**Kick-off memo: bed-top motion machine for knee and hip**

After knee or hip surgery a leg has to be moved for hours a day while the patient does nothing. Our dealers, who sell and rent to hospitals and home-care services, want a motorised continuous passive motion machine that lies on the bed under one leg. We plan 1,000 a year.

What it must do:
- Carry a leg of up to 10 kg, left or right, without rebuilding.
- Move the knee from 10° beyond straight to 120° of bend, for every leg length below. Never bend the hip past 90°.
- Make a full bend in 30 s or less at top speed.
- Fit lower legs of 420 to 520 mm from knee axis to sole, and a 130 mm spread of thigh lengths. One nurse sets it without tools.
- Hold the foot at a chosen angle, to at least 10° up and 25° down.
- Run up to 8 hours a day for five years.

Limits:
- At most 1,100 x 450 mm on the mattress with the leg straight, and 15 kg, so that one person can carry it.
- 230 V mains, 80 W. Homes may have no reliable earth; IEC 60601-1 and 60601-1-11 apply.
- The patient has a stop in the hand. The leg must not drop when power fails, and must come free by hand.
- Surfaces are wiped with disinfectant. Textiles come off for washing.

Factory cost should be about €900, for a dealer list price near €3,500.

We have welding, CNC machining, sheet metal and assembly in house. Regular suppliers cover castings, forgings, plastics and rubber, extrusions, textiles, electronics, springs, printing and all common finishes.

# The design

**What the leg asks of the machine**

The worst place is the straight leg, where any folding frame lies nearly flat and has little leverage. The other load case is a blocked leg in full bend, with the drive at its peak. Lengths below run from the foot end, heights from the mattress.

**1. One carriage folds the whole frame**

A motor at the knee is the obvious alternative. The carriage travels 678 mm for about 134° of knee, on average 290 mm per radian, so 100 N at a carriage equals 29 N m at a knee. That needs a large reducer on the moving frame. A second motor for the hip would add cost. I put one motor in the base. It pushes a carriage toward the hip, and calf frame and struts fold upward. All other joints are passive, which serves the €900.

**2. The thigh turns about the patient's hip, not the machine's**

The struts pivot at x 958, only 28 mm above the mattress. A thigh rest fixed to them would turn about that point, where no hip can lie. So the struts are pinned under the calf rails, 118 mm from the knee, and a bent link on each side ties them to a separate thigh frame. At the longest setting, a point 445 mm from the knee then stays within about 25 mm, some 130 mm beyond the pivots and 110 mm above them. That is where the hip lies.

The rails stand at ±137 mm, symmetrical about the leg, so either leg fits.

**3. Thrust, screw and brake**

- Need: 10 kg taken wholly on the calf rest puts about 85 N on the strut pins. They stand 99 mm above the line between carriage pin and hip pivot, with arms of 421 and 435 mm. Thrust = 85 x 421 x 435 / (99 x 856) = 184 N. With the frame's own weight I estimate 270 N.
- Drive: 0.45 N m on a 16 x 5 ball screw at 90 % gives 510 N. The guides take an estimated 80 N, which leaves 430 N.
- A trapezoidal screw at about 35 % would need 1.16 N m, or 46 W at the shaft. The chosen motor draws 42 W in all.
- Speed: 380 rpm x 5 mm = 31.7 mm/s. Rated at 31 mm/s, the stroke takes 22 s.
- A ball screw runs back under load. 270 N makes 0.21 N m at the screw; a spring-applied brake on the worm holds 0.06 x 20 = 1.2 N m without power.

Needle thrust bearings take the axial force and 608 ball bearings the radial. Rubber buffers end the stroke.

**4. The base is one extrusion**

A sheet-metal tray with bought linear rails would work, but adds parts and alignment. One 6063 profile, 773 mm long, forms the spine round the screw, the carriage's guide ribs, the wings for covers and board, and two round side rails for the hip tubes. Acetal shoes run on the ribs. A 4 mm blade passes through a 14 mm slot in the top, closed by two rubber lips.

In full bend the knee stands at about x 945, beyond the tray's feet at x 806. Rubber feet under the hip pivots at x 958 keep the load on the calf rest inside the footprint.

**5. Steel where the blocked leg bends the frame**

The drive's current limit falls as the knee bends (decision 7). If that fails at full bend, the 660 N peak acts 321 mm from the rails, square to the loop that joins them to the blade. Each 22 x 2 mm leg sees 660 x 321 / 2 / 577 mm³ = 184 MPa. Welded 6061 yields near 110 MPa, so the calf frame is S355. The struts, 24 x 2 mm, see 660 x 253 / 2 / 703 = 119 MPa at their link bosses and are S355 too. The links, 4 mm S355, are estimated at 220 MPa, still to be tested.

The mass limit keeps base, hip tubes, thigh slides, thigh frame and the foot's sheet parts in aluminium. The slides, 18 x 2 mm, see 660 x 187 / 2 / 363 = 170 MPa where they leave the struts; unwelded 6061-T6 yields near 240 MPa.

**6. Lengths and foot angle by hand**

A friction collar can be left half tight. I use 5 mm spring-loaded pins in rows of holes 10 mm apart: 130 mm of calf and 150 mm of thigh. A quarter turn of a knob lifts the pin out of its hole and parks it, so one person can set both sides. Slides run in acetal liners, and plugs stop them from pulling out.

The ankle has face teeth, 24 a turn, drawn together by a knob. The foot plate also swivels 15° each way under a heel knob.

**7. Stopping, and knowing where the leg is**

A potentiometer reads the knee and two Hall probes the hip, one at each pivot. With a single probe, one fault would blind controller, supervisor and comparators together. So the supervisor reads the far probe, compares it with the near one, and drops the relay by itself at the limit or when the two disagree; this trip is still to be tested. Motor current measures load; leaving out a force sensor saves cost. The allowed current falls as the knee bends, from 660 N at the carriage to 190 N.

Stop buttons on base and pendant each act through a relay and, separately, a transistor. The pendant has a 2.5 m coiled lead. Mains ends in a sealed class II desktop supply, so the machine carries no more than 12 V and needs no earth.

**8. Cables**

The knee lead runs under a wing in two clamps, then up as a coil that follows the frame. Each hip lead runs inside its hip tube and side rail; the far one then crosses to the board on the floor of the nose, below the coupling. Supply and pendant plug in under the nose, clear of the moving frame.

**How the pieces are made, at 1,000 a year**

- Base and slot strips: extruded. The spine is extruded closed and slotted afterwards.
- Covers, hubs, lock housings, buckles, rests and sole: moulded, with draft; slides form the plungers' bores.
- Calf bow, links, thigh frame and foot plates: laser-cut, bent where needed. Pivot holes that must line up are finished after bending.
- Loop: bent tube. Rails, struts and slides: sawn tube, coped or mitred where a joint needs it. Outer tubes are reamed after welding, because welding distorts them.
- Carriage and bearing supports: milled. Pins, lock bushes, liners and plugs: turned.
- Straps: hot-cut webbing, which seals its edges.
- Bought: motor with brake and encoder, screw, bearings, bushes, supply, sensors, display, switches, magnets, feet, fasteners.

**Assembly and service**

1. Weld, ream and coat the frames.
2. Bolt the blade to the calf frame. Build the screw, carriage and supports as one unit and pin the blade in. Slide in the strips, then this unit from the hip end.
3. Fit coupling, motor, hip tubes, sensor leads, board and covers.
4. Add hubs, sleeves and calf lock housings; swing the struts up into their clevises; fit thigh frame, knee pins and links.
5. Slide in the foot unit and fit its locks.
6. Thread the straps through the rests and under the open buckles. Calibrate, and prove both stop channels.

The top cover lifts on a spare loop of keypad cable. Straps pull out of their buckles for washing.

**Check against the brief**

- Leg 10 kg: met on thrust, 430 N against about 270 N. Either leg: met.
- Knee −10 to 120°: met at the longest thigh setting, −11 to 123.5°. **Missed for shorter thighs.** At the shortest, the carriage must stop 20 mm before the linkage's dead centre, with the calf at 17.5° and the thigh at 75°: about 93°. Before release, linkage and base must be laid out anew so that the heel of a long lower leg clears the base at 120°. Shortening the calf frame's arm alone would, with the thigh at 75°, put that heel about 20 mm above the mattress, inside the base.
- Hip below 90°: met for a patient who lies flat; it works to 75° and trips at 76°. **Missed with the backrest raised more than 14°,** since it adds its own angle. Before release, a tilt sensor on the backrest must therefore lower the hip limit by that angle, and a leg already bent past the lowered limit must be run back, not stopped there. The drive must not start without the sensor; a raised back then costs some knee bend. Still to be worked out are how the sensor holds on any bed's backrest and where its lead enters the base: the bay under the nose has no room for a third plug.
- Full bend in 30 s: met, 22 s.
- Lower leg 420 to 520 mm: met, 408 to 538 mm. Thigh spread 130 mm: met, 150 mm. No tools: met.
- Foot angle: met, 15° up and 30° down, in 15° steps.
- 1,100 x 450 mm: met, 970 x 388 mm. The leads round the nose add about 40 mm of length, and the thigh locks' knobs, when pulled, bring the width to 396 mm.
- 15 kg: to be weighed. 12 kg is specified, and the pieces add up to an estimated 13 kg.
- 80 W: not shown at the mains. 5.4 A peak at 12 V is 65 W, plus about 6 W for brake and electronics; 71 W out needs a supply at least 89 % efficient. The peak draw from the mains is to be measured, and the current limit lowered if it is over.
- Hand stop, hold without power, release by the buckles: met in layout; the stop channels are to be tested.
- Textiles off for washing: met, the straps pull out with their tabs on.
- Standards and wipe-down: to be tested. The pivots run dry and unsealed.
- Five years at 8 hours a day: not shown. That is 14,600 hours, and brushed motors usually last a few thousand, so a brushless one must take its place. Wear of the shoes, over up to 1,630 km, has to be worked out and then tested.
- €900: not costed; suppliers' quotes and our own hours must be added up before release. One motor, no force sensor and the single extrusion serve it.

Still open: the limit that changes with thigh length is electrical only. Controller, supervisor and comparators each hold it, on two hip probes, but no mechanical stop follows the setting. A fixed stop at the hip pivots must be added. With the present linkage it must catch the struts at about 75°, before their dead centre at 76° at the shortest setting; settings just below the longest, where the struts now reach 77°, would lose up to 2°. The changes due before release are not in the model yet: it still has the present linkage, base and motor, no stop at the hip pivots and no tilt sensor on the backrest.

design.py (build123d, millimetres) builds the pieces and their assembly, and ends with product, the parts list, where each made piece names the folder of its shop programs. Its other words: bodies: what moves as one, the first standing still; joins: how the copies of a body hold; joints: a tree, each at 0 in the pose drawn; stops: copies that meet at the end of a range; loops: pins that close a linkage; couples: gears, screws, belts and cables; springs: their two ends; cables: drawn only; order: each copy with the way it comes from, and how far; show: about six seconds of the product at work; bends: pressed aside as the other moves; carries: the load of its use; yearly: how many are made in a year; spec: the ratings, loads, sizes and flows of such a product; drives: what moves each axis; tools: tool points with their payload; unit: two parts of one bought reducer or screw. Part 1 of 4:

FILE: design.py
"""Continuous passive motion machine for knee and hip. x runs from the foot end to the hip end."""

import cmath
from functools import cache
from math import atan2, cos, degrees, hypot, radians, sin, sqrt, tan

from build123d import *


SIDES = (-1, 1)
X, Y, Z = Vector(1, 0, 0), Vector(0, 1, 0), Vector(0, 0, 1)
WALL, DRAFT, SHUT_OFF, PRESS = 2.5, tan(radians(1)), tan(radians(3)), 0.02
PITCH = {3: 0.5, 4: 0.7, 5: 0.8, 6: 1.0, 8: 0.75}  # M8 is the fine thread of the panel sockets

# Linkage: (x, z) in each link's own frame, whose x points to the hip
CARRIAGE_X, CARRIAGE_MIN, CARRIAGE_MAX = 396, 102, 780
CARRIAGE_PIN_Z = 53
HIP = (958, 28)
BLADE_PIN = (-520, -188)  # from the knee
STRUT_PIN = (-118, -28)
ELBOW, STRUT_STUB, STRUT_LENGTH, HIP_STUB = 45, 62, 370, 38
LINK_ON_STRUT, LINK_ON_THIGH = 140, (193, -4)
LINK_LONG, LINK_SHORT, LINK_TURN = 129, 43, 67
RAIL_Y, STRUT_Y, ANKLE_X = 137, 142, -358
THIGH_TRAVEL, CALF_TRAVEL = 150, 130
KNEE_STOPS, ANKLE_RANGE, SWIVEL = (-12, 126), (-40, 25), 15

# Base profile
BASE_FROM, BASE_TO, BASE_WALL = 72, 845, 3
SPINE_HALF, SPINE_BOTTOM, SPINE_TOP, SPINE_R, SLOT_HALF = 32.5, 9.5, 68, 10, 7
SPINE_INSIDE, SPINE_FLOOR = SPINE_HALF - BASE_WALL, SPINE_BOTTOM + BASE_WALL
WING_TOP = 36
WING_UNDER = WING_TOP - BASE_WALL
SIDE_RAIL_Y, SIDE_RAIL_D, HIP_TUBE_D, HIP_TUBE_WALL, HIP_TUBE_FROM = 96, 26, 20, 5, 760
RIB_TIP, RIB_Z, RIB_T = 23.5, 36, 4  # the carriage's guides
HIP_TUBE_SCREWS = (775, 832)
BEAD_Y, BEAD_W, BEAD_H = 10.5, 2, 1  # a groove under the roof keys each slot strip
LIP_H, LIP_T, LIP_ROOT = 8, 1, SLOT_HALF - 1.7  # the strips' lips meet in a ridge over the slot, and the blade parts them
SPINE_DRAINS = (95, 420, 580, 740)
HIP_FOOT_D, HIP_FOOT_H, HIP_FOOT_STUD = 15, 20, 10  # feet under the hip pivots carry the leg in deep flexion
HIP_SENSOR_D, HIP_SENSOR_LENGTH, HIP_SENSOR_R, MAGNET_BORE, MAGNET_T = 4, 20, 9, 19, 2  # a Hall probe in each hip boss reads a ring magnet on its eye

# Drive
SCREW_Z, SCREW_D, LEAD, JOURNAL_D = 30, 16, 5, 8
NUT_D, NUT_LENGTH, NUT_FROM = 28, 40, -5  # cylindrical ball nut 16 x 5, keyway 4 x 20
CARRIAGE_FRONT, CARRIAGE_HALF, CARRIAGE_BOTTOM, CARRIAGE_DECK, CARRIAGE_TOP = -10, 20, 13.5, 48, 62
CARRIAGE_BACK = NUT_FROM + NUT_LENGTH
NUT_PLATE_T, SCREW_CLEAR_D, FORK_GAP, NUT_KEY_X = 2.5, 18, 4.4, 25
NUT_PLATE_HOLES = [(y, SCREW_Z + z) for y in (-15.5, 15.5) for z in (-11.5, 11.5)]
SHOE_FROM, SHOE_LENGTH, SHOE_BOTTOM, SHOE_TOP, SHOE_T, SHOE_PLAY, SHOE_SIDE_PLAY = -8, 41, 28, 49, 9, 0.15, 0.3
SHOE_SCREWS, SHOE_SCREW_Z = (0.5, 24.5), 44
SUPPORT_T, SUPPORT_TOP, THRUST_T, BUFFER_D, BUFFER_LENGTH, BUFFER_Z = 12, 60, 4, 16, 7, 50
SUPPORT_FACES = (CARRIAGE_MIN + CARRIAGE_FRONT - BUFFER_LENGTH, CARRIAGE_MAX + CARRIAGE_BACK + NUT_PLATE_T + BUFFER_LENGTH)
SUPPORT_HALF, SUPPORT_SIDE_Z, SUPPORT_FLOOR_Y = SPINE_INSIDE - 0.2, (44, 53), 18
BEARING_D, BEARING_W, BEARING_SEAT = 22, 7, 21.99  # ball bearing 608
SCREW_CLIP_GAP, SCREW_GROOVE_W, SCREW_TAIL = 0.5, 0.9, 3  # a circlip DIN 471 8 x 0.8 keeps the bearing at the hip end in its seat and takes no thrust
GEARBOX_FACE, GEARBOX_HOLES = 44, [(y, SCREW_Z + z) for y in (-14, 14) for z in (-14, 14)]
WORM_AT, BRAKE_D, BRAKE_END = (GEARBOX_FACE - 13, SCREW_Z + 6), 24, -42
BRACKET_T, COUPLING_FROM, COUPLING_LENGTH = 2, 47, 25
COUPLING_SCREWS = (COUPLING_FROM + 5, COUPLING_FROM + COUPLING_LENGTH - 5)

# Covers
FOOT_H, SEAM_Z, SEAM_GAP, COVER_TOP, COVER_HALF, COVER_END = 4, 24, 0.4, 71, 116, 377
CORNER_BLEND, EDGE_BLEND = 4, 3
NOSE_X, NOSE_R, NOSE_HALF, NOSE_SWEEP, OPENING_HALF = 2, 30, 78, 14, 18
PANEL_HALF, PANEL_T, PANEL_FOOT = 74, 2, 21
CAP_FROM, CAP_TO, CAP_HALF, CAP_OPENING_HALF = 763, 850, 114, 22
COVER_SCREWS = [(x, s * 58) for x in (104, 348) for s in SIDES]
CAP_SCREWS = [(x, s * 58) for x in (785, 828) for s in SIDES]
FEET = [(x, s * 82) for x in (48, 806) for s in SIDES]
SEAL_W, SEAL_T, SEAL_GAP, SEAL_END = 4, 2, 1.4, COVER_END - 6  # foam in a rebate between cover and spine
DRAIN_D, WING_DRAINS, FLOOR_DRAINS = 5, [(364, s * 46) for s in SIDES], [(SPINE_DRAINS[0], 0), *((x, s * 46) for x in (68, 364) for s in SIDES)]
BAY_X, BAY_SIDES, BAY_Z = 14, (-96, -8), 13.3  # switch and sockets stand in a shallow bay under the nose, with 18 for a finger on each side of each plug
SOCKETS_Y, SOCKET_D, SOCKET_FLANGE, SOCKET_TAILS, LEAD_PLUG_LENGTH = (-73, -31), 8, 2, 18, 22  # supply and pendant
MAINS_SWITCH_Y, MAINS_SWITCH_CUT, ROCKER_SWING = -52, (13, 19.2), 16  # snap-in rocker switch
GROMMET_HOLE = 8

# Keys and boards
BOARD_T, SPACER_H, SWITCH_H, KEY_FLANGE, KEY_RIM, KEY_H = 1.6, 5, 4.3, 1.2, 1.5, 6.2
BIG_KEY_D, SMALL_KEY_D, PIPE_D, KEY_PLAY, KEY_TRAVEL = 16, 8, 3, 0.1, 0.3
# Each key is a silicone boot that is buttoned into its hole: the waist fills the hole, head and flange nip the wall, and the top gives under the finger
KEY_SKIN, KEY_WALL, KEY_LAP, KEY_SQUEEZE, KEY_NIP = 0.8, 1, 0.7, 0.15, 0.25
FOIL_T, FOIL_MARGIN, FOIL_LAP = 0.2, 1.5, 2.5  # the pendant's front foil laps over the display's rim and seals it
STOP_KEY, START_KEY = (52, -48), (54, -21)
ARROW_KEYS = [(35, 7), (49, 7), (42, -6), (42, 20)]
LAMPS = [(41, 48), (49, 48), (57, 48)]
KEYPAD, KEYPAD_SCREWS = (26, 68, 66), [(36, -61), (62, -61), (36, 61), (62, 61), (62, 20), (33, -28)]
KEYPAD_TOP = COVER_TOP - WALL - KEY_FLANGE - SWITCH_H
BOARD_AT, BOARD_EDGES = (208, -59.5), (-90, 118, -25, 25)
PLUGS_AT = {"supply": (-82, 7.5), "motor": (-27, -8), "encoder": (-72, -12), "knee": (106, 8), "hip": (112, -7), "far hip": (84, -7), "keypad": (31, 19), "pendant": (58, 19)}
KEYPAD_PLUG, PENDANT_PLUG = (64.5, -38), (42, 0)
BOARD_HOLES = [(x, y) for x in (-86, 12, 114) for y in (-21, 21)]
SUPPLY_AT, SUPPLY_SIZE, SUPPLY_H, SUPPLY_BOOT = (125, 153), (145, 60), 32, 18  # the desktop supply lies behind the base
DUCT_AT, COIL_FOOT = (334, -73), (756, -72)
CLAMPS, CLAMP_SCREWS, CLAMP_WAY = [(414, -56), (655, -56)], (-9, 9), -7
PENDANT_AT, PENDANT_SIZE, PENDANT_H = (330, 178), (160, 62), 22  # it lies behind the base
PENDANT_STOP, PENDANT_KEYS = (56, 0), [(36, y) for y in (-15, 0, 15)]
PENDANT_SCREWS = [(x, s * 17) for x in (-56, 52) for s in SIDES]
PENDANT_BOARD, DISPLAY_X, DISPLAY_SIZE, PENDANT_LEAD_Z = (140, 48), -14, (60.3, 42.7), 8  # 2.4 inch panel
FLEX_SLOT_X, FLEX_SLOT, FLEX_PLUG_X = 18.5, (2, 9), 7  # the display's flex lead passes to a socket under the board
GRIP_X, GRIP_SCREW_Y, GRIP_GAP, GRIP_EAR = 66, 7, 3.4, 1.5  # a cord grip squeezes the pendant's 4 mm lead
PENDANT_BOARD_TOP = PENDANT_H - PANEL_T - KEY_FLANGE - SWITCH_H

# Tubes, pivots and locks
TUBE_D, TUBE_WALL, SLIDE_D, SLIDE_WALL, PLATE_T = 24, 2, 18, 2, 4
RAIL_FROM, CALF_MOUTH, CALF_LOCK, THIGH_MOUTH, THIGH_LOCK = -44, -328, -290, 210, 195
HOLE_PITCH, LOCK_HOLE = 10, 5.2
LINER_LENGTH, LINER_FLANGE, LINER_PLAY, PLUG_HEAD, PLUG_SPIGOT, PLUG_PIN = 50, 2, 0.1, 5.8, 9, 4
PIVOT_D, BUSH_D, BUSH_FLANGE, EYE_D, EYE_LENGTH, LONG_SHOULDER, SHORT_SHOULDER = 8, 10, 1, 24, 27.8, 30, 6
SEAT_WASHER_D, SEAT_WASHER_T = 18, 2  # the shoulders of the hip and link pivots stand on hardened washers
PIVOT_SEAT = STRUT_Y - LONG_SHOULDER / 2 - SEAT_WASHER_T
STRUT_EYE_LENGTH, CLEVIS_SHOULDER, CLEVIS_PLAY, CHEEK_T, CHEEK_HALF, CHEEK_BEND = 29, 35, 0.3, 3, 15, (-15, 7.5)  # each strut hangs between the calf bow and a cheek
STRUT_EYE_Y = PIVOT_SEAT + CLEVIS_PLAY + BUSH_FLANGE + STRUT_EYE_LENGTH / 2
LINK_BOSS_FACE, LINK_HALF, JOGGLE_X, JOGGLE_R, HIP_BOSS_LENGTH, HIP_THREAD = 17, 14, 27, 10, 41, 13
LINK_PLAY, LINK_WASHER_T = 0.25, 0.5  # the play is on each side of a link
NOSE_D, BARREL_D, BARREL_END, LOCK_BUSH_D, LOCK_TIP, LOCK_LIFT, LOCK_SCREW_AT = 12, 27, 40, 20, 5.6, 4.6, 27
RAMP_ANGLE, RAMP_DEPTH, PARK_DEPTH, RIDER_R, RIDER_DEPTH = 30, 4.8, 0.7, 1.2, 4.5  # a quarter turn of the knob lifts the pin and parks it
SPRING_FROM, SPRING_TO, SPRING_FREE, SPRING_D, SPRING_WIRE = 18.2, 31.5, 18, 7, 0.6
TICK_W, TICK_DEPTH = 1, 0.3
SLEEVE_R, SLEEVE_BORE_R, SLEEVE_FROM, SLEEVE_TO, SLEEVE_SKIRT = 15.5, 12.1, -77, -257, -14
THIGH_LOCK_LENGTH, BARREL_BLEND, BARREL_FLARE = 38, 2.5, 1.3

# Calf frame
LOOP_D, LOOP_WALL, LOOP_X, LOOP_ANGLE, LOOP_LENGTH, LOOP_R = 22, 2, -260, 33, 232, 90
PAD_SIZE, PAD_FROM, PAD_TO, PAD_SCREW_Y, RUBBER_T = (70, 24), 5, 23, 24, 3
FLANGE_SPACER_D, FLANGE_WASHER_T = 12, 1.6  # the screws clamp on spacers, not on the rubber
BLADE_EYE_R, BLADE_ROOT = 8, 22
CALF_BOW = [(0, -83), (58, -83, 130), (RAIL_Y - TUBE_D / 2 - PLATE_T / 2, -62, 26), (RAIL_Y - TUBE_D / 2 - PLATE_T / 2, 3)]
CALF_BOW_WIDTH = 34

# Knee and thigh frame
HUB_R, HUB_HALF, HUB_FLOOR, HUB_BOSS, HUB_SLOT, HUB_PIN_X = 24, 13, 5.6, 7.7, 5.2, -60
CAP_SEAT, CAP_LIP, CAP_H, SENSOR_COVER_H, SENSOR_SEAT, SENSOR_SCREW_R, SENSOR_ANGLE = 21.55, 2.5, 6, 23, 11, 16.5, 30
CATCH_ANGLE, CATCH_SWEEP, CATCH_HALF, CATCH_R, CATCH_LENGTH = SENSOR_ANGLE + 90, 30, 5, 21.85, 7  # two catches hold each cap
CATCH_T, PRY_NOTCH = 1.1, (6, 1)
GROOVE_R, GROOVE_W, GROOVE_TOP, GROOVE_CUTTER = 22, 2, HUB_HALF - 5.2, 10
KNEE_BUSH_D, KNEE_BUSH_LENGTH, KNEE_JOURNAL_D, KNEE_SEAT_D, KNEE_KNURL_D, FORK_LEAD_IN = 12, 5, 10, 8.1, 8.14, 0.8
KNEE_THRUST, CLIP_GROOVE_D, CLIP_T = HUB_BOSS + BUSH_FLANGE + 0.1, 7.6, 0.8  # circlip DIN 471 8 x 0.8
KNEE_FLAT, KNEE_PIN_END, KNEE_STOP_D, KNEE_STOP_R, KNEE_STOP_ANGLE = 3, 21, 5, 16, 124
BAR_HALF, BAR_LENGTH, THIGH_BOW_WIDTH = 23.5, 254, 40
THIGH_BOW = [(0, -86), (62, -86, 130), (RAIL_Y, -56, 32), (RAIL_Y, BAR_HALF)]

# Straps, buckles and rests
STRAP_W, STRAP_T, STRAP_SLOPE, STRAP_FLARE, SLING_Z, SLING_R = 40, 1.5, 55, 17, -73.5, 85
CALF_STRAPS, CALF_STRAP_ENDS, CALF_STRAP_FLARE, THIGH_STRAP_END = (-119, -215), (-108, -92), 25, -62
THIGH_BUCKLE_Z, BUCKLE_LENGTH, BUCKLE_GAP, BUCKLE_BOTTOM, BUCKLE_SCREW = 14, 62, 41.6, -3, (26, 3.5)
TOWER = [(-16, SLEEVE_SKIRT), (16, SLEEVE_SKIRT), (15.6, 13, 8), (12.5, 26.5, 3), (0, 26.5, 4), (-15.6, 9, 10)]
FLAP_PIN_R, FLAP_PIN_ANGLE, FLAP_PIN_D, FLAP_PIN_LENGTH, FLAP_RANGE = 22.5, 72, 4, 60, (-20, 208)
PIN_WINDOW, PIN_WINDOW_Y, PIN_WINDOW_DEPTH = (9.5, 5.5), 5.5, 1
FLAP_W, FLAP_BACK_R, FLAP_T, FLAP_BLADE = 41, 3.5, 3, [(0, 1.9), (9.5, 0.8, 9), (14, -11)]
CAM_R, CAM_LEAD, CAM_PITCH, CAM_RISE, CAM_TOOTH = 6.2, 18, 14, 0.45, 0.7  # the biting tooth stands 18 degrees before dead centre
TAB_W, TAB_LAP, TAB_T = 42, 14, 3  # a tab passes under its open flap and through the rests, so the straps come off for washing
REST_T, SLOT_PLAY, CALF_REST, THIGH_REST = 3, 1.5, (-262, -76), (140, 292)
LUG_W, LUG_H, REST_EDGE_R = 55, 1.5, 1

# Foot unit: x from the ankle axis
STIRRUP_Y, STIRRUP_X, STIRRUP_EDGES, STIRRUP_EYE, STIRRUP_T = 113.5, -65.5, (-26, 22), 20, 5
STIRRUP = [(0, STIRRUP_X), (98, STIRRUP_X, 10), (STIRRUP_Y, -27, 10), (STIRRUP_Y, STIRRUP_EYE)]
ANKLE_R, ANKLE_END, TEETH, TEETH_AT, TOOTH_H, RING_LIFT = 20, 46, 24, -13, 1.6, 1.8
RING_BACK, STEM_HEAD = STIRRUP_Y + STIRRUP_T / 2 + RING_LIFT - RAIL_Y, STIRRUP_Y - STIRRUP_T / 2 - RAIL_Y
ANKLE_SEAT, ANKLE_STOP_R, PEG_R, PEG_D, STEM_SHOULDER_D, SOCKET_FLOOR, SOCKET_PIN_X = 34, 12, 13, 6.5, 11, 8, 24
RING_TURN, PEG_LENGTH = sum(ANKLE_RANGE) / 2, RING_LIFT + STIRRUP_T - 0.3
BACKING_X, BACKING_HALF, BACKING_ENDS = STIRRUP_X + 1.5 * STIRRUP_T + PLATE_T / 2, 47, (-64, 206)
SOLE_X, SOLE_T, SOLE_HALF, SOLE_ENDS, HEEL_DEPTH = BACKING_X + PLATE_T / 2, 3.5, 62, (-87, 222), 76
SOLE_BORDER, FOOT_BUCKLE, DOCK_HOLE_Z, DOCK_HOLE_D = 3.5, (54, 76), 44, 8
SOLE_SCREWS = [(s * 28, z) for z in (-20, 170) for s in SIDES]
SLOT_SCREWS = [(s * 12, z) for z in (-44, 36) for s in SIDES]
SWIVEL_STOP_R, SWIVEL_BASE_H, SWIVEL_SEAT, KNOB_SKIRT = 14, 23, 11, 8
INSERT_HOLE, INSERT_LENGTH = 8, 8  # heat-set insert M6
KNOB_WASHER_T = 1.6  # each ankle knob's insert bears on a washer that bridges the barrel's bore
BARREL_SEAT = ANKLE_SEAT - KNOB_WASHER_T
FOOT_STRAP_ENDS = {-1: ([(20, -26, -108, 7), (70, 44, 24, 25), (102, 25, -51, 23)], 95), 1: ([(22, -26, -120, 7), (68, 35, -25, 39), (114, -8, 68, 26)], 104)}  # the hanging ends as three folds and a tail


# ---------------------------------------------------------------- the pose

def polar(r, angle):
    return r * cos(radians(angle)), r * sin(radians(angle))


def meet(a, ra, b, rb):
    """The upper crossing of two circles."""
    d = abs(b - a)
    along = (ra**2 - rb**2 + d**2) / (2 * d)
    return a + (b - a) / d * complex(along, sqrt(ra**2 - along**2))


def linkage(carriage_x):
    """Origin and turn of calf, strut, thigh and link for one place of the carriage."""
    pin, hip = complex(carriage_x, CARRIAGE_PIN_Z), complex(*HIP)
    reach = complex(*STRUT_PIN) - complex(*BLADE_PIN)
    top = complex(*polar(STRUT_STUB, 180 - ELBOW))
    span = STRUT_LENGTH + complex(*polar(HIP_STUB, -ELBOW)) - top
    apex = meet(pin, abs(reach), hip, abs(span))
    calf, strut = (apex - pin) / reach, (hip - apex) / span
    knee, elbow = pin - complex(*BLADE_PIN) * calf, apex - top * strut
    lower, link = elbow + LINK_ON_STRUT * strut, LINK_LONG + complex(*polar(LINK_SHORT, LINK_TURN))
    upper = meet(knee, hypot(*LINK_ON_THIGH), lower, abs(link))
    links = (knee, calf), (elbow, strut), (knee, (upper - knee) / complex(*LINK_ON_THIGH)), (upper, (lower - upper) / link)
    return [Pos(at.real, 0, at.imag) * Rot(0, -degrees(cmath.phase(turn)), 0) for at, turn in links]


CALF, STRUT, THIGH, LINK = linkage(CARRIAGE_X)
FOOT = CALF * Pos(ANKLE_X, 0, 0)
LOOP = CALF * Pos(LOOP_X, 0, 0) * Rot(0, 180 - LOOP_ANGLE, 0)
CARRIAGE, PENDANT = Pos(CARRIAGE_X, 0, 0), Pos(*PENDANT_AT, 0) * Rot(0, 0, 180)


# ---------------------------------------------------------------- sketch and feature helpers

def rounded(corners, closed=True):
    """Edges through (x, y) or (x, y, radius) corners."""
    points, runs = [Vector(*c[:2]) for c in corners], []
    for k, (corner, p) in enumerate(zip(corners, points)):
        if len(corner) < 3:
            runs.append([p])
            continue
        a, b = (points[k - 1] - p).normalized(), (points[(k + 1) % len(points)] - p).normalized()
        half = radians(a.get_angle(b)) / 2
        leg = corner[2] / tan(half)
        runs.append([p + a * leg, p + (a + b).normalized() * (corner[2] / sin(half) - corner[2]), p + b * leg])
    edges = []
    for k, run in enumerate(runs):
        edges += [Edge.make_three_point_arc(*run)] if len(run) > 1 else []
        following = runs[(k + 1) % len(runs)][0]
        if (closed or k < len(runs) - 1) and (following - run[-1]).length > 1e-6:
            edges.append(Edge.make_line(run[-1], following))
    return edges


def outline(corners, inset=0):
    wire = Wire(rounded(corners))
    return Face(wire.offset_2d(-inset, kind=Kind.INTERSECTION) if inset else wire)


def mirrored(half):
    """Corners of one half, followed by their images across the sketch's y axis."""
    return [*half, *((-c[0], *c[1:]) for c in reversed(half) if c[0])]


def turn_at(a, b, c):
    return (degrees(atan2(c[1] - b[1], c[0] - b[0]) - atan2(b[1] - a[1], b[0] - a[0])) + 180) % 360 - 180


def beside(path, by):
    """An open path moved to its left."""
    out = []
    for k, c in enumerate(path):
        a, b = path[max(k - 1, 0)], path[max(k, 1)]
        turn = turn_at(path[k - 1], c, path[k + 1]) if 0 < k < len(path) - 1 else 0
        dx, dy = polar(by / cos(radians(turn / 2)), degrees(atan2(b[1] - a[1], b[0] - a[0])) + 90 + turn / 2)
        out.append((c[0] + dx, c[1] + dy, *(r - by * (1 if turn > 0 else -1) for r in c[2:])))
    return out


def band(path, thickness):
    return beside(path, thickness / 2) + beside(path, -thickness / 2)[::-1]


def prism(plane, corners, amount, both=False, mode=Mode.ADD, inset=0):
    extrude(plane * outline(corners, inset), amount, dir=plane.z_dir, both=both, mode=mode)


def turned(corners, place=Location(), mode=Mode.ADD):
    """Revolves (radius, z) corners about the z axis of place."""
    plane = Plane(place)
    revolve(place * (Plane.XZ * outline(corners)), Axis(plane.origin, plane.z_dir), mode=mode)


def peg(place, d0, d1, z0, z1, mode=Mode.ADD):
    turned([(0, z0), (d0 / 2, z0), (d1 / 2, z1), (0, z1)], place, mode)


def facing(at, way, x=None):
    """A place whose z points along way."""
    way = Vector(way)
    return Plane(at, x or (Y if abs(way.X) > 0.9 else X - way * way.X), way).location


def hole(at, along, d, depth, kind="drill"):
    """kind: drill, ream, tap (through) or blind tap; a thread is drawn at its major diameter."""
    return {"at": Vector(at), "along": Vector(along), "d": d, "depth": depth, "kind": kind}


def drill(holes):
    tools = [Solid.make_cylinder(h["d"] / 2, h["depth"], Plane(h["at"], z_dir=h["along"])) for h in holes]
    tools += [Solid.make_cylinder((h["d"] - PITCH[h["d"]]) / 2, h["depth"] + 3 * PITCH[h["d"]], Plane(h["at"], z_dir=h["along"])) for h in holes if h["kind"] == "blind tap"]
    if tools:
        add(tools, mode=Mode.SUBTRACT)


def arc_slot(r, start, sweep, width):
    SlotArc(Edge.make_circle(r, start_angle=start, end_angle=start + sweep), width, mode=Mode.SUBTRACT)


def k_factor(radius, t):
    return 0.38 if radius <= t else 0.43 if radius <= 3 * t else 0.5


def allowance(angle, radius, t):
    return radians(abs(angle)) * (radius + k_factor(radius, t) * t)


def developed(path, t):
    """Bends (x, skew, angle, inside radius) and flat length of a centre line that starts at x = 0."""
    bends, x = [], 0
    for a, b, c in zip(path, path[1:], path[2:]):
        angle, inside = turn_at(a, b, c), b[2] - t / 2
        leg, arc = b[2] * tan(radians(abs(angle)) / 2), allowance(angle, inside, t)
        x += hypot(b[0] - a[0], b[1] - a[1]) - leg + arc / 2
        bends.append((x, 0, angle, inside))
        x += arc / 2 - leg
    return bends, x + hypot(path[-1][0] - path[-2][0], path[-1][1] - path[-2][1])


def opposite(bends):
    return [(-x, -skew, angle, radius) for x, skew, angle, radius in bends]


def bend_frame(bend, t, share=1):
    """A bend's start line in the flat, and how far what lies behind that share of it is carried."""
    x, skew, angle, radius = bend
    arc, height = allowance(angle, radius, t), radius + t if angle > 0 else -radius
    start = Pos(x, 0, 0) * Rot(0, 0, skew + 180 * (x < 0)) * Pos(-arc / 2, 0, 0)
    return start, start * Pos(0, 0, height) * Rot(0, -angle * share, 0) * Pos(-arc * share, 0, -height) * start.inverse()


def fold(flat, bends, t, place=Plane.XY):
    """Sheet metal feature: thickens a flat pattern and folds it outward from x = 0."""
    def behind(frame):
        return frame * Face.make_rect(3000, 3000, Plane((1500, 0, 0)))

    def thick(shape):
        return [Solid.extrude(f, Z * t) for f in shape.faces()]

    base, solids = flat.face(), []
    for wing in ([b for b in bends if b[0] > 0], [b for b in bends if b[0] < 0]):
        carried, rest = Location(), None
        for bend in wing:
            start, carry = bend_frame(bend, t)
            arc, part = allowance(*bend[2:], t), rest or base
            before = part.cut(behind(start)).face()
            ends = [v for v in (start.inverse() * before).vertices() if abs(v.X) < 1e-4]
            low, high, shift = min(v.Y for v in ends), max(v.Y for v in ends), -arc * tan(radians(bend[1]))
            sections = [bend_frame(bend, t, k / 6)[1] * start * Wire.make_polygon([(arc * k / 6, y + shift * k / 6, z) for y, z in ((low, 0), (high, 0), (high, t), (low, t))]) for k in range(7)]
            axis = Plane(start * Pos(0, 0, bend[3] + t if bend[2] > 0 else -bend[3]))
            curve = Solid.make_loft(sections) if bend[1] else Solid.revolve(Face(sections[0]), abs(bend[2]), Axis(axis.origin, axis.y_dir * (-1 if bend[2] > 0 else 1)))
            solids += [carried * s for s in (curve, *(thick(before) if rest else []))]
            base, rest = base if rest else before, part.cut(behind(start * Pos(arc, 0, 0) * Rot(0, 0, 180))).face()
            carried *= carry
        solids += [carried * s for s in thick(rest)] if rest else []
    solids += thick(base)
    add(place * (solids[0].fuse(*solids[1:], tol=1e-4) if solids[1:] else solids[0]))


def tube(d, wall, start, end, start_bevel=0, end_bevel=0):
    """A tube along x, mitred about y."""
    with BuildSketch(Plane.YZ.offset(start - d)) as section:
        Circle(d / 2)
        Circle(d / 2 - wall, mode=Mode.SUBTRACT)
    extrude(section.sketch, end - start + 2 * d)
    a, b = d * tan(radians(start_bevel)), d * tan(radians(end_bevel))
    prism(Plane.XZ, [(start - a, -d), (end - b, -d), (end + b, d), (start + a, d)], d, both=True, mode=Mode.INTERSECT)


# ---------------------------------------------------------------- base

def base_holes():
    wing = lambda at, d, kind="drill": hole((*at, WING_TOP), -Z, d, BASE_WALL, kind)
    holes = [wing(at, 4.5) for at in COVER_SCREWS + CAP_SCREWS + [(x + dx, y) for x, y in CLAMPS for dx in CLAMP_SCREWS]]
    holes += [wing(at, 3, "tap") for at in SPACERS] + [wing(at, DRAIN_D) for at in WING_DRAINS] + [wing(DUCT_AT, GROMMET_HOLE), wing(COIL_FOOT, GROMMET_HOLE)]
    holes += [hole((x, 0, SPINE_BOTTOM), Z, DRAIN_D, BASE_WALL) for x in SPINE_DRAINS]
    for s in SIDES:
        holes += [hole((x, s * SIDE_RAIL_Y, HIP[1] - SIDE_RAIL_D / 2), Z, 5.5, 5) for x in HIP_TUBE_SCREWS]
        holes += [hole((x, s * SUPPORT_FLOOR_Y, SPINE_BOTTOM), Z, 4.5, BASE_WALL) for x in SUPPORT_MIDDLES]
        holes += [hole((x, s * SPINE_HALF, z), Y * -s, 4.5, BASE_WALL) for x in SUPPORT_MIDDLES for z in SUPPORT_SIDE_Z]
    return holes


SPACERS = [(BOARD_AT[0] + x, BOARD_AT[1] + y) for x, y in BOARD_HOLES]
SUPPORT_MIDDLES = [face + s * SUPPORT_T / 2 for face, s in zip(SUPPORT_FACES, SIDES)]
SCREW_CLIP_X = SUPPORT_FACES[1] + SUPPORT_T + SCREW_CLIP_GAP


def base_section():
    """As extruded, with the spine closed."""
    ceiling = SPINE_TOP - BASE_WALL
    with BuildSketch() as section:
        add(outline(mirrored([(SPINE_HALF, SPINE_BOTTOM, 3), (SPINE_HALF, WING_UNDER, 1), (SIDE_RAIL_Y, WING_UNDER), (SIDE_RAIL_Y, WING_TOP), (SPINE_HALF, WING_TOP, 1), (SPINE_HALF, SPINE_TOP, SPINE_R)])))
        with Locations([(s * SIDE_RAIL_Y, HIP[1]) for s in SIDES]):
            Circle(SIDE_RAIL_D / 2)
            Circle(HIP_TUBE_D / 2 + 0.2, mode=Mode.SUBTRACT)
        rib = [(SPINE_INSIDE, RIB_Z - RIB_T / 2), (RIB_TIP, RIB_Z - RIB_T / 2, 0.5), (RIB_TIP, RIB_Z + RIB_T / 2, 0.5), (SPINE_INSIDE, RIB_Z + RIB_T / 2)]
        groove = [(BEAD_Y + BEAD_W / 2, ceiling), (BEAD_Y + BEAD_W / 2, ceiling + BEAD_H, 0.4), (BEAD_Y - BEAD_W / 2, ceiling + BEAD_H, 0.4), (BEAD_Y - BEAD_W / 2, ceiling)]
        add(outline(mirrored([(SPINE_INSIDE, SPINE_FLOOR, 0.5), *rib, (SPINE_INSIDE, ceiling, SPINE_R - BASE_WALL), *groove])), mode=Mode.SUBTRACT)
    return section.sketch


def make_base_profile():
    with BuildPart() as p:
        extrude(Plane.YZ.offset(BASE_FROM) * base_section(), BASE_TO - BASE_FROM, dir=X)
        prism(Plane.XY.offset(SPINE_TOP), box_corners(BASE_FROM, BASE_TO, -SLOT_HALF, SLOT_HALF), -BASE_WALL, mode=Mode.SUBTRACT)
        drill(base_holes())
    return p.part


def strip_section():
    """From the slot's middle and the spine's top. The bead on the lower lip slides into the roof's groove."""
    inner, outer, crest, under = BEAD_Y - BEAD_W / 2, BEAD_Y + BEAD_W / 2 - 0.2, BEAD_H - BASE_WALL - 0.1, -BASE_WALL - 1.5
    bead = [(outer, -BASE_WALL), (outer, crest, 0.4), (inner, crest, 0.4), (inner, -BASE_WALL)]
    lip = [(SLOT_HALF - 0.7, 1.6, 1), (LIP_T, LIP_H, 0.5), (0, LIP_H), (0, LIP_H - 0.5), (LIP_ROOT, 1, 1)]
    return outline([(LIP_ROOT, under), (SLOT_HALF + 6, under), (SLOT_HALF + 6, -BASE_WALL), *bead, (SLOT_HALF, -BASE_WALL), (SLOT_HALF, 0), (SLOT_HALF + 5, 0), (SLOT_HALF + 5, 1.6, 1), *lip])


def make_slot_strip():
    with BuildPart() as p:
        extrude(Plane.YZ * strip_section(), (BASE_TO - BASE_FROM) / 2, dir=X, both=True)
    return p.part


def profile_notch(start, end, upper=True):
    """The room for the base profile, to be cut out of an end wall that lies above or below it."""
    r, gap = SIDE_RAIL_D / 2 + 0.4, 0.4
    if upper:
        half = [(SIDE_RAIL_Y + r + 1.2, 0), (SIDE_RAIL_Y + r, HIP[1] + r, r - 0.5), (SIDE_RAIL_Y - 7, HIP[1] + r, 5), (SIDE_RAIL_Y - r, WING_TOP + gap), (SPINE_HALF + 1.8, WING_TOP + gap), (SPINE_HALF + 0.2, SPINE_TOP + gap, SPINE_R)]
    else:
        half = [(SPINE_HALF + gap, SPINE_BOTTOM - gap, 2), (SPINE_HALF + 1.5, HIP[1] + 1), (SIDE_RAIL_Y - r - 0.7, HIP[1] + 1), (SIDE_RAIL_Y - r, HIP[1] - r, r - 0.5), (SIDE_RAIL_Y + r, HIP[1] - r, r - 0.5), (SIDE_RAIL_Y + r + 0.7, HIP[1] + 1), (SIDE_RAIL_Y + r + 0.7, HIP[1] + 5)]
    return Solid.extrude(Plane.YZ.offset(start) * outline(mirrored(half)), X * (end - start))


def end_wall(z):
    return COVER_END - (z - SEAM_Z) * SHUT_OFF


def nose_profile(sweep=0):
    return [(NOSE_X - 0.3 + sweep, SEAM_Z - 10), (end_wall(SEAM_Z - 10), SEAM_Z - 10), (end_wall(COVER_TOP), COVER_TOP, 3.5), (NOSE_X + 1.4 + sweep, COVER_TOP, NOSE_R)]


@cache
def cover_body(inset=0):
    with BuildPart() as p:
        stations = ((-COVER_HALF - 2, NOSE_SWEEP), (-NOSE_HALF, 0), (NOSE_HALF, 0), (COVER_HALF + 2, NOSE_SWEEP))
        loft([Plane.XZ.offset(y) * outline(nose_profile(sweep), inset) for y, sweep in stations], ruled=True)
        prism(Plane.YZ, mirrored([(COVER_HALF + 1, SEAM_Z - 8), (COVER_HALF - 4, 58, 16), (82, COVER_TOP, 30)]), 2 * COVER_END, both=True, mode=Mode.INTERSECT, inset=inset)
        corners = [e for e in p.edges() if e.center().X < BASE_FROM and abs(e.center().Y) > NOSE_HALF + 1 and e.bounding_box().size.Z > 1]
        fillet(corners, CORNER_BLEND - inset)
    return p.part


@cache
def cap_body(inset=0):
    with BuildPart() as p:
        prism(Plane.XZ, [(CAP_FROM - 0.5, HIP[1] - 10), (CAP_TO + 0.5, HIP[1] - 10), (CAP_TO - 2.3, COVER_TOP + 1), (CAP_FROM + 2.3, COVER_TOP + 1)], 2 * CAP_HALF, both=True, inset=inset)
        prism(Plane.YZ, mirrored([(CAP_HALF + 0.5, HIP[1] - 8), (CAP_HALF - 1, 43, 12), (36, COVER_TOP, 15)]), 2 * CAP_TO, mode=Mode.INTERSECT, inset=inset)
        fillet([e for e in p.edges() if e.bounding_box().size.X < 10 and e.center().Z > HIP[1] - 4], EDGE_BLEND - inset)
    return p.part


def screw_bosses(places, tip, root, d, room):
    """Bosses that hang from a shell's roof."""
    for at in places:
        length = root - tip
        add(Solid.make_cone(d / 2, d / 2 + length * DRAFT / 2, length, Plane((*at, tip))) & room)


def pilots(places, tip, depth, d):
    for at in places:
        peg(Pos(*at, tip), d, d - depth * DRAFT if depth > 8 else d - 0.1, 0, depth, Mode.SUBTRACT)


def panel_holes(top, key_play, pipe_play):
    holes = [(at, d + key_play) for at, d in [(STOP_KEY, BIG_KEY_D), (START_KEY, BIG_KEY_D), *((at, SMALL_KEY_D) for at in ARROW_KEYS)]]
    return [hole((*at, top + 1), -Z, d, 4.5) for at, d in holes + [(at, PIPE_D + pipe_play) for at in LAMPS]]


def make_top_cover():
    with BuildPart() as p:
        add(cover_body())
        add(cover_body(WALL), mode=Mode.SUBTRACT)
        split(bisect_by=Plane.XY.offset(SEAM_Z))
        add(profile_notch(COVER_END - 10, COVER_END + 10), mode=Mode.SUBTRACT)
        prism(Plane.XY.offset(SPINE_TOP - 2), [(BASE_FROM, -OPENING_HALF), (COVER_END + 5, -OPENING_HALF), (COVER_END + 5, OPENING_HALF), (BASE_FROM, OPENING_HALF)], 10, mode=Mode.SUBTRACT)
        prism(Plane.XY.offset(SPINE_TOP), box_corners(BASE_FROM, SEAL_END + 0.5, -OPENING_HALF - SEAL_W - 1, OPENING_HALF + SEAL_W + 1), SEAL_GAP, mode=Mode.SUBTRACT)
        screw_bosses(COVER_SCREWS, WING_TOP, COVER_TOP, 7, cover_body(1))
        pilots(COVER_SCREWS, WING_TOP, 30, 2.9)
        screw_bosses(KEYPAD_SCREWS, KEYPAD_TOP, COVER_TOP, 5, cover_body(1))
        pilots(KEYPAD_SCREWS, KEYPAD_TOP, 6, 1.8)
        drill(panel_holes(COVER_TOP, 0.5 - 2 * KEY_LAP, 0.6))
    return p.part


def panel_body():
    top = COVER_TOP + PANEL_T
    lean = (top - PANEL_FOOT) * SHUT_OFF
    with BuildPart() as p:
        prism(Plane.XZ, nose_profile(), COVER_HALF, both=True, inset=-PANEL_T)
        prism(Plane.YZ, mirrored([(PANEL_HALF + lean, PANEL_FOOT), (PANEL_HALF, top)]), COVER_END, both=True, mode=Mode.INTERSECT)
        prism(Plane.XZ, mirrored([(BASE_FROM + lean, PANEL_FOOT), (BASE_FROM, top)]), COVER_HALF, both=True, mode=Mode.INTERSECT)
    return p.part


def make_panel():
    with BuildPart() as p:
        add(panel_body())
        prism(Plane.XZ, nose_profile(), COVER_HALF, both=True, mode=Mode.SUBTRACT)
        drill(panel_holes(COVER_TOP + PANEL_T, -2 * KEY_LAP, -0.08))
    return p.part


def tray_plans(hip_end):
    """The rim's and the floor's outline, and the rim's height."""
    def plan(x0, x1, half, sweep):
        nose = [(x0 + sweep, half, 4), (x0, NOSE_HALF * half / COVER_HALF, 40), (x0, -NOSE_HALF * half / COVER_HALF, 40)] if sweep else [(x0, half, 4)]
        return [(x0 + sweep, -half, 4), (x1, -half, 4), (x1, half, 4), *nose]

    if hip_end:
        return plan(CAP_FROM, CAP_TO, CAP_HALF, 0), plan(CAP_FROM + 1.3, CAP_TO - 1.3, CAP_HALF - 4, 0), HIP[1] - SEAM_GAP
    return plan(NOSE_X, COVER_END, COVER_HALF, NOSE_SWEEP), plan(NOSE_X + 11, COVER_END - 0.7, COVER_HALF - 11, NOSE_SWEEP), SEAM_Z - SEAM_GAP


def tray_body(hip_end, inset=0):
    rim, floor, top = tray_plans(hip_end)
    level = lambda z: [(f[0] + (r[0] - f[0]) * (z - FOOT_H) / (top - FOOT_H), f[1] + (r[1] - f[1]) * (z - FOOT_H) / (top - FOOT_H), r[2]) for r, f in zip(rim, floor)]
    body = Solid.make_loft([Pos(0, 0, z) * Wire(rounded(beside([level(z)[-1], *level(z), level(z)[0]], inset * 1.05)[1:-1])) for z in (FOOT_H + inset, top + inset)], ruled=True)
    return body.fillet(EDGE_BLEND - inset, body.edges().group_by(Axis.Z)[0])


def tray(hip_end, screws, notch_x):
    add(tray_body(hip_end))
    add(tray_body(hip_end, WALL), mode=Mode.SUBTRACT)
    add(profile_notch(notch_x - 6, notch_x + 6, upper=False), mode=Mode.SUBTRACT)
    for at in screws:  # wells for the screws
        peg(Pos(*at, 0), 13.6, 12.6, FOOT_H + 1, WING_UNDER)
        peg(Pos(*at, 0), 9, 8, FOOT_H, WING_UNDER - WALL, Mode.SUBTRACT)
    drill([hole((*at, WING_UNDER), -Z, 4, WALL) for at in screws])


def bay(wall=0):
    """The room under the nose, open to the front and the floor; with a wall, its outside."""
    def plan(z):
        grow = wall - (z - BAY_Z) * DRAFT
        return Pos(0, 0, z) * Wire(rounded(box_corners(-BAY_X, BAY_X + grow, BAY_SIDES[0] - grow, BAY_SIDES[1] + grow, 1.5 + wall)))

    return Solid.make_loft([plan(FOOT_H), plan(SEAM_Z - SEAM_GAP - WALL + wall)], ruled=True)


MAINS_SWITCH, *SOCKETS = (facing((BAY_X, y, BAY_Z), (-1, 0, -DRAFT), Vector(-DRAFT, 0, 1)) for y in (MAINS_SWITCH_Y, *SOCKETS_Y))


def bay_windows():
    back = Plane.YZ.offset(BAY_X + WALL + 1)
    window = back * Pos(MAINS_SWITCH_Y, BAY_Z) * outline(centred(MAINS_SWITCH_CUT[::-1]))
    holes = [back * Pos(y, BAY_Z) * Face(Wire.make_circle(SOCKET_D / 2 + 0.1)) for y in SOCKETS_Y]
    return [Solid.extrude(face, X * -3 * BAY_X) for face in (window, *holes)]


def make_bottom_cover():
    with BuildPart() as p:
        tray(False, COVER_SCREWS, COVER_END)
        add(bay(WALL) & tray_body(False))
        add(bay(), mode=Mode.SUBTRACT)
        add(bay_windows(), mode=Mode.SUBTRACT)
        drill([hole((*at, FOOT_H), Z, DRAIN_D, WALL) for at in FLOOR_DRAINS])
    return p.part


HIP_TUBE_WAYS = [hole((CAP_TO + 1, s * SIDE_RAIL_Y, HIP[1]), -X, HIP_TUBE_D + 0.8, 6) for s in SIDES]


def make_hip_cap():
    with BuildPart() as p:
        add(cap_body())
        add(cap_body(WALL), mode=Mode.SUBTRACT)
        split(bisect_by=Plane.XY.offset(HIP[1]))
        add(profile_notch(CAP_FROM - 10, CAP_FROM + 10), mode=Mode.SUBTRACT)
        prism(Plane.XY.offset(SPINE_TOP - 2), box_corners(CAP_FROM - 5, BASE_TO, -CAP_OPENING_HALF, CAP_OPENING_HALF), 10, mode=Mode.SUBTRACT)
        screw_bosses(CAP_SCREWS, WING_TOP, COVER_TOP, 7, cap_body(1))
        pilots(CAP_SCREWS, WING_TOP, 22, 2.9)
        drill(HIP_TUBE_WAYS)
    return p.part


def make_hip_tray():
    with BuildPart() as p:
        tray(True, CAP_SCREWS, CAP_FROM)
        drill(HIP_TUBE_WAYS)
    return p.part


def make_key(d):
    with BuildPart() as p:
        r, waist, head = d / 2, d / 2 - KEY_LAP + KEY_SQUEEZE, KEY_FLANGE + WALL + PANEL_T - KEY_NIP
        inside = [(0, KEY_PLAY), (1.1, KEY_PLAY), (1.2, KEY_H - KEY_SKIN, 0.5), (waist - KEY_WALL - 0.05, KEY_H - KEY_SKIN, 0.5), (waist - KEY_WALL, 0)]
        turned([*inside, (r + KEY_RIM, 0), (r + KEY_RIM, KEY_FLANGE), (waist, KEY_FLANGE), (waist, head), (r, head), (r - 0.05, KEY_H, 0.8), (0, KEY_H)])
    return p.part


def make_big_key():
    return make_key(BIG_KEY_D)


def make_small_key():
    return make_key(SMALL_KEY_D)


def board(sketch, holes, d):
    with BuildPart() as p:
        extrude(sketch, BOARD_T, dir=Z)
        drill([hole((*at, 0), Z, d, BOARD_T) for at in holes])
    return p.part


def box_corners(x0, x1, y0, y1, *r):
    return [(x0, y0, *r), (x1, y0, *r), (x1, y1, *r), (x0, y1, *r)]


def centred(size, *r):
    return box_corners(-size[0] / 2, size[0] / 2, -size[1] / 2, size[1] / 2, *r)


def make_control_board():
    return board(outline(box_corners(*BOARD_EDGES, 2)), BOARD_HOLES, 3.2)


def make_keypad_board():
    return board(outline(box_corners(*KEYPAD[:2], -KEYPAD[2], KEYPAD[2], 2)), KEYPAD_SCREWS, 2.7)


FLEX_SLOT_CORNERS = [(FLEX_SLOT_X + x, y, r) for x, y, r in centred(FLEX_SLOT, 0.8)]


def make_pendant_board():
    return board(outline(centred(PENDANT_BOARD, 16)) - outline(FLEX_SLOT_CORNERS), PENDANT_SCREWS, 2.7)


def pendant_corners(inset):
    length, width = PENDANT_SIZE
    return centred((length - 2 * inset, width - 2 * inset), width / 2 - 2 - inset)


def pendant_plan(z, inset):
    return Plane.XY.offset(z) * outline(pendant_corners(inset))


PENDANT_SHELL_HOLES = [hole((PENDANT_SIZE[0] / 2, 0, PENDANT_LEAD_Z), -X, GROMMET_HOLE, 5)]
FACE_KEYS = [(PENDANT_STOP, BIG_KEY_D), *((at, SMALL_KEY_D) for at in PENDANT_KEYS)]
GRIP_SCREWS = [(GRIP_X, s * GRIP_SCREW_Y) for s in SIDES]


def make_pendant_shell(holes=PENDANT_SHELL_HOLES):
    under = PENDANT_BOARD_TOP - BOARD_T
    with BuildPart() as p:
        loft([pendant_plan(0, 1.5), pendant_plan(PENDANT_H, 0)], ruled=True)
        fillet(p.edges().group_by(Axis.Z)[0], 3)
        loft([pendant_plan(WALL, WALL + 1.3), pendant_plan(PENDANT_H, WALL)], ruled=True, mode=Mode.SUBTRACT)
        for at in PENDANT_SCREWS:
            peg(Pos(*at, 0), 9.4, 9, 1, under)
            peg(Pos(*at, 0), 5.6, 5.2, 0, under - 2, Mode.SUBTRACT)
        prism(Plane((GRIP_X, 0, 0), x_dir=X, z_dir=-Y), mirrored([(1, 1), (0.8, PENDANT_LEAD_Z - GRIP_GAP / 2, 0.5)]), GRIP_SCREW_Y, both=True)
        for at in GRIP_SCREWS:
            peg(Pos(*at, 0), 5.2, 5, 1, PENDANT_LEAD_Z)
        pilots(GRIP_SCREWS, PENDANT_LEAD_Z, -5.8, 1.8)
        drill([hole((*at, under), -Z, 2.6, 2) for at in PENDANT_SCREWS] + holes)
    return p.part

def make_pendant_face():
    with BuildPart() as p:
        extrude(pendant_plan(PENDANT_H - 2, WALL + 0.4), 2 + WALL, dir=Z)
        extrude(pendant_plan(PENDANT_H + 0.2, 0.5), WALL - 0.2, dir=Z)
        extrude(pendant_plan(PENDANT_H - 2, WALL + 2), 2, dir=Z, mode=Mode.SUBTRACT)
        for at in PENDANT_SCREWS:
            peg(Pos(*at, 0), 5, 5.2, PENDANT_BOARD_TOP, PENDANT_H)
        pilots(PENDANT_SCREWS, PENDANT_BOARD_TOP, 6.6, 1.8)
        for at, d in FACE_KEYS:  # a collar under each hole seats the key's flange
            peg(Pos(*at, PENDANT_H), d + 2 * KEY_RIM + 0.3, d + 2 * KEY_RIM + 0.4, -PANEL_T, 0)
            peg(Pos(*at, PENDANT_H), d - 2 * KEY_LAP + 0.15, d - 2 * KEY_LAP, -PANEL_T, WALL, Mode.SUBTRACT)
        prism(Plane((DISPLAY_X, 0, PENDANT_H)), centred([v + 0.6 for v in DISPLAY_SIZE], 1), WALL, mode=Mode.SUBTRACT)
    return p.part


FOIL_WINDOW, FOIL_HOLES = [(DISPLAY_X + x, y, r) for x, y, r in centred([v - 2 * FOIL_LAP for v in DISPLAY_SIZE], 1)], [(at, d + 1) for at, d in FACE_KEYS]


def pendant_foil_pattern():
    with BuildSketch() as flat:
        add(outline(pendant_corners(FOIL_MARGIN)))
        add(outline(FOIL_WINDOW), mode=Mode.SUBTRACT)
        for at, d in FOIL_HOLES:
            circles([at], d)
    return sheet(flat, t=FOIL_T)


def make_pendant_foil():
    return sheet_part(pendant_foil_pattern())


# ---------------------------------------------------------------- drive

def support_outline():
    half, notch = SUPPORT_HALF, RIB_T / 2 + 1.3
    return mirrored([(half, SPINE_FLOOR, 2), (half, RIB_Z - notch), (RIB_TIP - 1.5, RIB_Z - notch, 2.6), (RIB_TIP - 1.5, RIB_Z + notch, 2.6), (half, RIB_Z + notch), (half, SUPPORT_TOP, 3)])


SUPPORT_HOLES = [hole((s * SUPPORT_HALF, z, SUPPORT_T / 2), X * -s, 4, 9, "blind tap") for s in SIDES for z in SUPPORT_SIDE_Z] + [hole((s * SUPPORT_FLOOR_Y, SPINE_FLOOR, SUPPORT_T / 2), Y, 4, 9, "blind tap") for s in SIDES]


def make_bearing_support():
    """The thrust face lies on z = 0."""
    with BuildPart() as p:
        prism(Plane.XY, support_outline(), SUPPORT_T)
        drill([hole((0, SCREW_Z, SUPPORT_T), -Z, d, depth) for d, depth in ((BEARING_SEAT, BEARING_W), (BEARING_D - 4, BEARING_W + 0.5), (JOURNAL_D + 1, SUPPORT_T))] + SUPPORT_HOLES)
    return p.part


CARRIAGE_SIDE = [(CARRIAGE_FRONT, CARRIAGE_BOTTOM), (CARRIAGE_BACK, CARRIAGE_BOTTOM), (CARRIAGE_BACK, CARRIAGE_DECK), (-CARRIAGE_FRONT, CARRIAGE_DECK), (-CARRIAGE_FRONT, CARRIAGE_TOP), (CARRIAGE_FRONT, CARRIAGE_TOP)]
FORK_FLOOR, FORK_HALF, FORK_END = CARRIAGE_PIN_Z - BLADE_EYE_R - 0.2, 12, 14
CARRIAGE_END_HOLES = [hole((CARRIAGE_BACK, y, z), -X, 4, 7, "blind tap") for y, z in NUT_PLATE_HOLES]
CARRIAGE_HOLES = [hole((0, -FORK_HALF, CARRIAGE_PIN_Z), Y, PIVOT_D - PRESS, 2 * FORK_HALF, "ream"), hole((NUT_KEY_X, 0, CARRIAGE_DECK), -Z, 4, 5, "tap")]
CARRIAGE_HOLES += [hole((x, s * CARRIAGE_HALF, SHOE_SCREW_Z), Y * -s, 3, 6, "blind tap") for s in SIDES for x in SHOE_SCREWS]


def make_carriage():
    with BuildPart() as p:
        prism(Plane.XZ, CARRIAGE_SIDE, CARRIAGE_HALF, both=True)
        prism(Plane.YZ, mirrored([(CARRIAGE_HALF, 0), (CARRIAGE_HALF, CARRIAGE_DECK), (FORK_HALF, CARRIAGE_DECK), (FORK_HALF, CARRIAGE_TOP), (FORK_GAP / 2, CARRIAGE_TOP), (FORK_GAP / 2, CARRIAGE_DECK)]), NUT_LENGTH, both=True, mode=Mode.INTERSECT)
        prism(Plane.XY.offset(FORK_FLOOR), box_corners(CARRIAGE_FRONT - 5, FORK_END, -FORK_GAP / 2, FORK_GAP / 2, FORK_GAP / 2), 10, mode=Mode.SUBTRACT)
        drill([hole((CARRIAGE_BACK, 0, SCREW_Z), -X, d, depth) for d, depth in ((NUT_D, NUT_LENGTH), (SCREW_CLEAR_D, 50))] + CARRIAGE_END_HOLES + CARRIAGE_HOLES)
    return p.part


SHOE_HOLES = [(x - SHOE_FROM - SHOE_LENGTH / 2, SHOE_SCREW_Z) for x in SHOE_SCREWS]
SHOE_GROOVE_FLOOR, SHOE_SCREW_SEAT = RIB_TIP - SHOE_SIDE_PLAY - CARRIAGE_HALF, 3


def make_shoe():
    with BuildPart() as p:
        prism(Plane.XY, box_corners(-SHOE_LENGTH / 2, SHOE_LENGTH / 2, SHOE_BOTTOM, SHOE_TOP, 2), SHOE_T)
        prism(Plane((0, RIB_Z, SHOE_GROOVE_FLOOR)), centred((2 * SHOE_LENGTH, RIB_T + 2 * SHOE_PLAY)), SHOE_T, mode=Mode.SUBTRACT)
        drill([hole((*at, SHOE_T), -Z, d, depth) for at in SHOE_HOLES for d, depth in ((3.4, SHOE_T), (6.5, SHOE_T - SHOE_SCREW_SEAT))])
    return p.part


def circles(places, d):
    with Locations(places):
        Circle(d / 2, mode=Mode.SUBTRACT)


def sheet(flat, bends=(), t=PLATE_T, place=Plane.XY, holes=()):
    """What the model and the laser program of a sheet piece share."""
    return {"flat": flat.sketch, "bends": list(bends), "t": t, "place": place, "holes": list(holes)}


def sheet_part(pattern):
    with BuildPart() as p:
        fold(pattern["flat"], pattern["bends"], pattern["t"], pattern["place"])
        drill(pattern["holes"])
    return p.part


def nut_plate_pattern():
    with BuildSketch() as flat:
        add(outline(box_corners(-CARRIAGE_HALF - 1, CARRIAGE_HALF + 1, CARRIAGE_BOTTOM, BUFFER_Z + BUFFER_D / 2, 4)))
        circles([(0, SCREW_Z)], SCREW_CLEAR_D)
        circles(NUT_PLATE_HOLES, 4.5)
    return sheet(flat, t=NUT_PLATE_T)


def make_nut_plate():
    return sheet_part(nut_plate_pattern())


def motor_bracket_pattern():
    leg_y, end = SPINE_HALF + BRACKET_T / 2, SUPPORT_MIDDLES[0] + 7
    bends, half = developed([(0, GEARBOX_FACE + BRACKET_T / 2), (leg_y, GEARBOX_FACE + BRACKET_T / 2, 3), (leg_y, end)], BRACKET_T)
    with BuildSketch() as flat:
        add(outline(mirrored([(22, 10, 4), (22, WING_TOP + 2, 3), (half, WING_TOP + 2, 3), (half, 58.5, 3)])))
        circles([(0, SCREW_Z)], 14)
        circles(GEARBOX_HOLES + [(s * (half - 7), z) for s in SIDES for z in SUPPORT_SIDE_Z], 4.5)
    return sheet(flat, bends + opposite(bends), BRACKET_T, Plane.YZ.offset(GEARBOX_FACE))


def make_motor_bracket():
    return sheet_part(motor_bracket_pattern())


FLANGE_X = LOOP_LENGTH + PAD_TO + RUBBER_T
BLADE_TIP = (LOOP.inverse() * CALF * Pos(BLADE_PIN[0], 0, BLADE_PIN[1])).position


def blade_pattern():
    root = FLANGE_X + PLATE_T
    with BuildSketch() as flat:
        with Locations((BLADE_TIP.X, BLADE_TIP.Z)):
            Circle(BLADE_EYE_R)
        flanks = []
        for s in SIDES:
            reach = complex(root - BLADE_TIP.X, s * BLADE_ROOT / 2 - BLADE_TIP.Z)
            touch = reach * BLADE_EYE_R / abs(reach) ** 2 * complex(BLADE_EYE_R, -s * sqrt(abs(reach) ** 2 - BLADE_EYE_R**2))
            flanks += [(root, s * BLADE_ROOT / 2), (BLADE_TIP.X + touch.real, BLADE_TIP.Z + touch.imag)][::-s]
        add(outline(flanks))
    return sheet(flat, place=Plane.XZ.offset(-PLATE_T / 2), holes=[hole(BLADE_TIP - Y * PLATE_T / 2, Y, BUSH_D, PLATE_T, "ream")])


def make_blade():
    return sheet_part(blade_pattern())


def flange_pattern(t=PLATE_T, d=6.6):
    with BuildSketch() as flat:
        SlotOverall(*PAD_SIZE)
        circles([(s * PAD_SCREW_Y, 0) for s in SIDES], d)
    return sheet(flat, t=t)


def make_blade_flange():
    return sheet_part(flange_pattern())


def make_flange_rubber():
    return sheet_part(flange_pattern(RUBBER_T, FLANGE_SPACER_D))


# ---------------------------------------------------------------- calf frame

PAD_HOLES = [hole((s * PAD_SCREW_Y, 0, PAD_TO), -Z, 6, PAD_TO - PAD_FROM, "tap") for s in SIDES]


def make_loop_pad():
    """The loop's tube lies along x."""
    with BuildPart() as p:
        with BuildSketch(Plane.XY.offset(PAD_FROM)):
            SlotOverall(*PAD_SIZE)
        extrude(amount=PAD_TO - PAD_FROM)
        drill([hole((-PAD_SIZE[0], 0, 0), X, LOOP_D, 2 * PAD_SIZE[0])] + PAD_HOLES)
    return p.part


LOOP_START = 8
LOOP_COPES = [hole(Vector(0, s * RAIL_Y, 0) + way * -10, way, TUBE_D, 70) for s in SIDES for way in [Vector(cos(radians(LOOP_ANGLE)), 0, -sin(radians(LOOP_ANGLE)))]]


def make_loop():
    path = Wire(rounded([(LOOP_START, -RAIL_Y), (LOOP_LENGTH, -RAIL_Y, LOOP_R), (LOOP_LENGTH, RAIL_Y, LOOP_R), (LOOP_START, RAIL_Y)], closed=False))
    with BuildPart() as p:
        with BuildSketch(Plane((LOOP_START, -RAIL_Y, 0), z_dir=X)):
            Circle(LOOP_D / 2)
            Circle(LOOP_D / 2 - LOOP_WALL, mode=Mode.SUBTRACT)
        sweep(path=path)
        drill(LOOP_COPES)
    return p.part


def cross_hole(x, d, across):
    return hole((x, 0, across / 2), -Z, d, across)


def side_hole(x, d, across, side=1):
    return hole((x, side * across / 2, 0), Y * -side, d, across / 3)


RAIL_TO = CALF_MOUTH + LINER_FLANGE
RAIL_HOLES = [side_hole(CALF_LOCK, NOSE_D + 0.1, TUBE_D), cross_hole(HUB_PIN_X, 4, TUBE_D)]


def make_calf_rail():
    with BuildPart() as p:
        tube(TUBE_D, TUBE_WALL, RAIL_TO, RAIL_FROM)
        drill(RAIL_HOLES)
    return p.part


def across(z):
    """Where the flat of a bow or strap lies: its x across the machine."""
    return Plane((0, 0, z), x_dir=Y, z_dir=Z)


def calf_bow_pattern():
    bends, half = developed(CALF_BOW, PLATE_T)
    with BuildSketch() as flat:
        RectangleRounded(2 * half, CALF_BOW_WIDTH, 4)
    holes = [hole((0, s * PIVOT_SEAT, STRUT_PIN[1]), Y * -s, 6.2, PLATE_T) for s in SIDES]
    return sheet(flat, bends + opposite(bends), place=across(CALF_BOW[0][1] - PLATE_T / 2), holes=holes)


def make_calf_bow():
    return sheet_part(calf_bow_pattern())


CHEEK_Y = 2 * STRUT_EYE_Y - PIVOT_SEAT
